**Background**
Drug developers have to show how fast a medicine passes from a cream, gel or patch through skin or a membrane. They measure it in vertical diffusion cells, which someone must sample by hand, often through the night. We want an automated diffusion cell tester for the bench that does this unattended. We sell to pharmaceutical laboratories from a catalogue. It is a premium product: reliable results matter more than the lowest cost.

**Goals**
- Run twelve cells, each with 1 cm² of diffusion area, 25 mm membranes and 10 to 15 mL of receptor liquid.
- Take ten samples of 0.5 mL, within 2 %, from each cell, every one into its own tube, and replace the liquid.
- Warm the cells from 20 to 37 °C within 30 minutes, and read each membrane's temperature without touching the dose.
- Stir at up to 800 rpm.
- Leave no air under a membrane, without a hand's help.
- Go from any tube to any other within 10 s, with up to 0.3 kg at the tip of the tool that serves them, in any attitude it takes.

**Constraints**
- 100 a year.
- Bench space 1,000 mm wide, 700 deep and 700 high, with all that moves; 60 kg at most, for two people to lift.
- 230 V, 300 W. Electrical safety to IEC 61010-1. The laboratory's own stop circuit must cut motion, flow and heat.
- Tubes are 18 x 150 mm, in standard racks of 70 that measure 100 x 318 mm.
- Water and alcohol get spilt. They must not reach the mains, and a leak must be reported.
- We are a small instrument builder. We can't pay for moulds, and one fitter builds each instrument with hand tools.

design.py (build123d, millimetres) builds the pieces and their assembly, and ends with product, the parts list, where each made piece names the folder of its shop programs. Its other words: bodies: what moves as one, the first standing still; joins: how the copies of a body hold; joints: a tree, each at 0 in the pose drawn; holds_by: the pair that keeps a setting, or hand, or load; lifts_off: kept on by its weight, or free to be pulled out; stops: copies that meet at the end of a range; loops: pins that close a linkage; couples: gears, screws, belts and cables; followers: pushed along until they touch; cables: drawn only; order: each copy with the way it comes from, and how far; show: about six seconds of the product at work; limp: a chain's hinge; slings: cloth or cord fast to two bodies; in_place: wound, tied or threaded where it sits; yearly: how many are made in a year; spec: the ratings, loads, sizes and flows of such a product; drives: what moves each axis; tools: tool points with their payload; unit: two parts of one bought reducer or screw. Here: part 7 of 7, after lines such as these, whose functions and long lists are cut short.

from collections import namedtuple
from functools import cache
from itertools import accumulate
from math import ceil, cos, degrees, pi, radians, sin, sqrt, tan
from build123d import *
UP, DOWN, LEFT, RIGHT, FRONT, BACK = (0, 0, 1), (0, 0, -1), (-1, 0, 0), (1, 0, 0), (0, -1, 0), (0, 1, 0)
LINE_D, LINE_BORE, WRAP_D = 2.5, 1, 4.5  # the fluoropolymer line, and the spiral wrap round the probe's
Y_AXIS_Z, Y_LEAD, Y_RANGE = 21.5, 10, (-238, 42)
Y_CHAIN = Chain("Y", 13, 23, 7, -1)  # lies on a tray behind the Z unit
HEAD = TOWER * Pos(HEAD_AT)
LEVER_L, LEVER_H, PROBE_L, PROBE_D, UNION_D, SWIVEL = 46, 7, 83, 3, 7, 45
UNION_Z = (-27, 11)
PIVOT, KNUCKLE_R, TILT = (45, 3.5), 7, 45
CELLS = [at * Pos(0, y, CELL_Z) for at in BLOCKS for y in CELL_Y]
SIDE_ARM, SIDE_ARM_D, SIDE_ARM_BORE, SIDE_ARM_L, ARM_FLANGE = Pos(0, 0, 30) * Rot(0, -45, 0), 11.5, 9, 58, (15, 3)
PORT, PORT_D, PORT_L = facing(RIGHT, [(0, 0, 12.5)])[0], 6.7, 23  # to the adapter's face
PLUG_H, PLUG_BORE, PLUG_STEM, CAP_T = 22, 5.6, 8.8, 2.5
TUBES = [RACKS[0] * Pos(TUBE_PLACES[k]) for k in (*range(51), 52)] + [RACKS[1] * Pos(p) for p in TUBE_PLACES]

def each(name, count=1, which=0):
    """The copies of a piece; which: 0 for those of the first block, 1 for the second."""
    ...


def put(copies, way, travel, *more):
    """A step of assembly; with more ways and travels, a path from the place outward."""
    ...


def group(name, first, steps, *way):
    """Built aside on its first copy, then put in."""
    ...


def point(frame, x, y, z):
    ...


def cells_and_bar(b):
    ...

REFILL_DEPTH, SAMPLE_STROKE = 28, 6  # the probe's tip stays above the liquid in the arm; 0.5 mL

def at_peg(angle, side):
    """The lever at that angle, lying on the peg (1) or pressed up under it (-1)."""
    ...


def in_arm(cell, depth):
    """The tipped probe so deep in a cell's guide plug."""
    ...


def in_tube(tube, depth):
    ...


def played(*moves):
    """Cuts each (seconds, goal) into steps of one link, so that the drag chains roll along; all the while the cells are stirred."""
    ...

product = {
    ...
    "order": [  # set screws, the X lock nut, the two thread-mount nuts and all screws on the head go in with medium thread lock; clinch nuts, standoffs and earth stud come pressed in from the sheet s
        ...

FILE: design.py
        *group("Y drag chain", ["Y chain fixed end-1"], [
            *[{"put": [link], "in_place": "opened"} for link in each("Y chain link", Y_CHAIN.links) + ["Y chain moving end-1"]],
            *group("hanger", ["Chain hanger-1"], [put(["Hanger clinch nut-1"], UP, 5)], UP, 10), put(["Y chain moving end screw-1"], DOWN, 22)], UP, 50),
        put(each("Hanger screw", 2), BACK, 10), put(["Y chain fixed end screw-1"], UP, 20),
        put(["Rear cover-1"], BACK, 60), put(each("Rear cover screw", 6), BACK, 12),
        *cells_and_bar(0), *cells_and_bar(1),
        *group("left rack", ["Tube rack-1"], [put(each("Test tube", 122)[:52], UP, 90)], UP, 15, FRONT, 360),  # lifted over the leak sensor
        *group("right rack", ["Tube rack-2"], [put(each("Test tube", 122)[52:], UP, 90)], UP, 15, FRONT, 360),
    ],
    "show": played(
        (0.7, in_tube(TUBES[84], -50) | {"tilt 1": TILT, "tilt 2": TILT}),  # the blocks tilt to pass air up the arms, while the gantry goes to a tube
        (0.7, {"tilt 1": 0, "tilt 2": 0}),
        (0.4, in_tube(TUBES[84], 30) | {"syringe": -SAMPLE_STROKE}),  # a sample is drawn at a cell's port
        (0.4, {"syringe": 0}),  # and goes into its tube
        (0.3, {"Z": 0}),
        (0.9, {"X": 481, "Y": Y_RANGE[1], "syringe": -SAMPLE_STROKE}),  # the syringe takes fresh medium
        (0.15, at_peg(0, 1) | {"Z": 0}),
        *[(0.1, at_peg(angle, 1)) for angle in (0, 15, 30, SWIVEL)],  # the peg tips the probe
        (0.15, {"X": 481}),
        (0.45, in_arm(CELLS[8], -5) | {"Z": -40}),
        (0.3, in_arm(CELLS[8], -5)),
        (0.25, in_arm(CELLS[8], REFILL_DEPTH)),
        (0.4, {"syringe": 0}),  # the cell is topped up
        (0.25, in_arm(CELLS[8], -5)),
        (0.25, {"Z": -60}),
        (0.45, {"X": 481, "Y": Y_RANGE[1]}),
        (0.15, at_peg(SWIVEL, -1) | {"Z": -60}),
        *[(0.1, at_peg(angle, -1)) for angle in (SWIVEL, 30, 15, 0)],  # the peg sets the probe upright again
        (0.15, {"X": 481}),
    ),
    "spec": {
        "grams": 48000,
        "size": [None, None, 596], "volts": 230, "watts": 300, "hot": dict.fromkeys(each("Foil heater", 2), 45),
        "flows": [
            {"of": "water", "bar": 0.01, "in": point(CELLS[0] * PORT, 0, 0, PORT_L), "out": point(CELLS[0] * SIDE_ARM, 0, 0, SIDE_ARM_L + PLUG_H - 3), "bore": LINE_BORE},  # a cell, port to arm
            {"of": "water", "bar": 1, "in": point(HEAD, 0, 0, UNION_Z[1] - 8), "out": point(HEAD, 0, 0, 1 - PROBE_L), "bore": LINE_BORE},  # the probe
        ],
    },
}
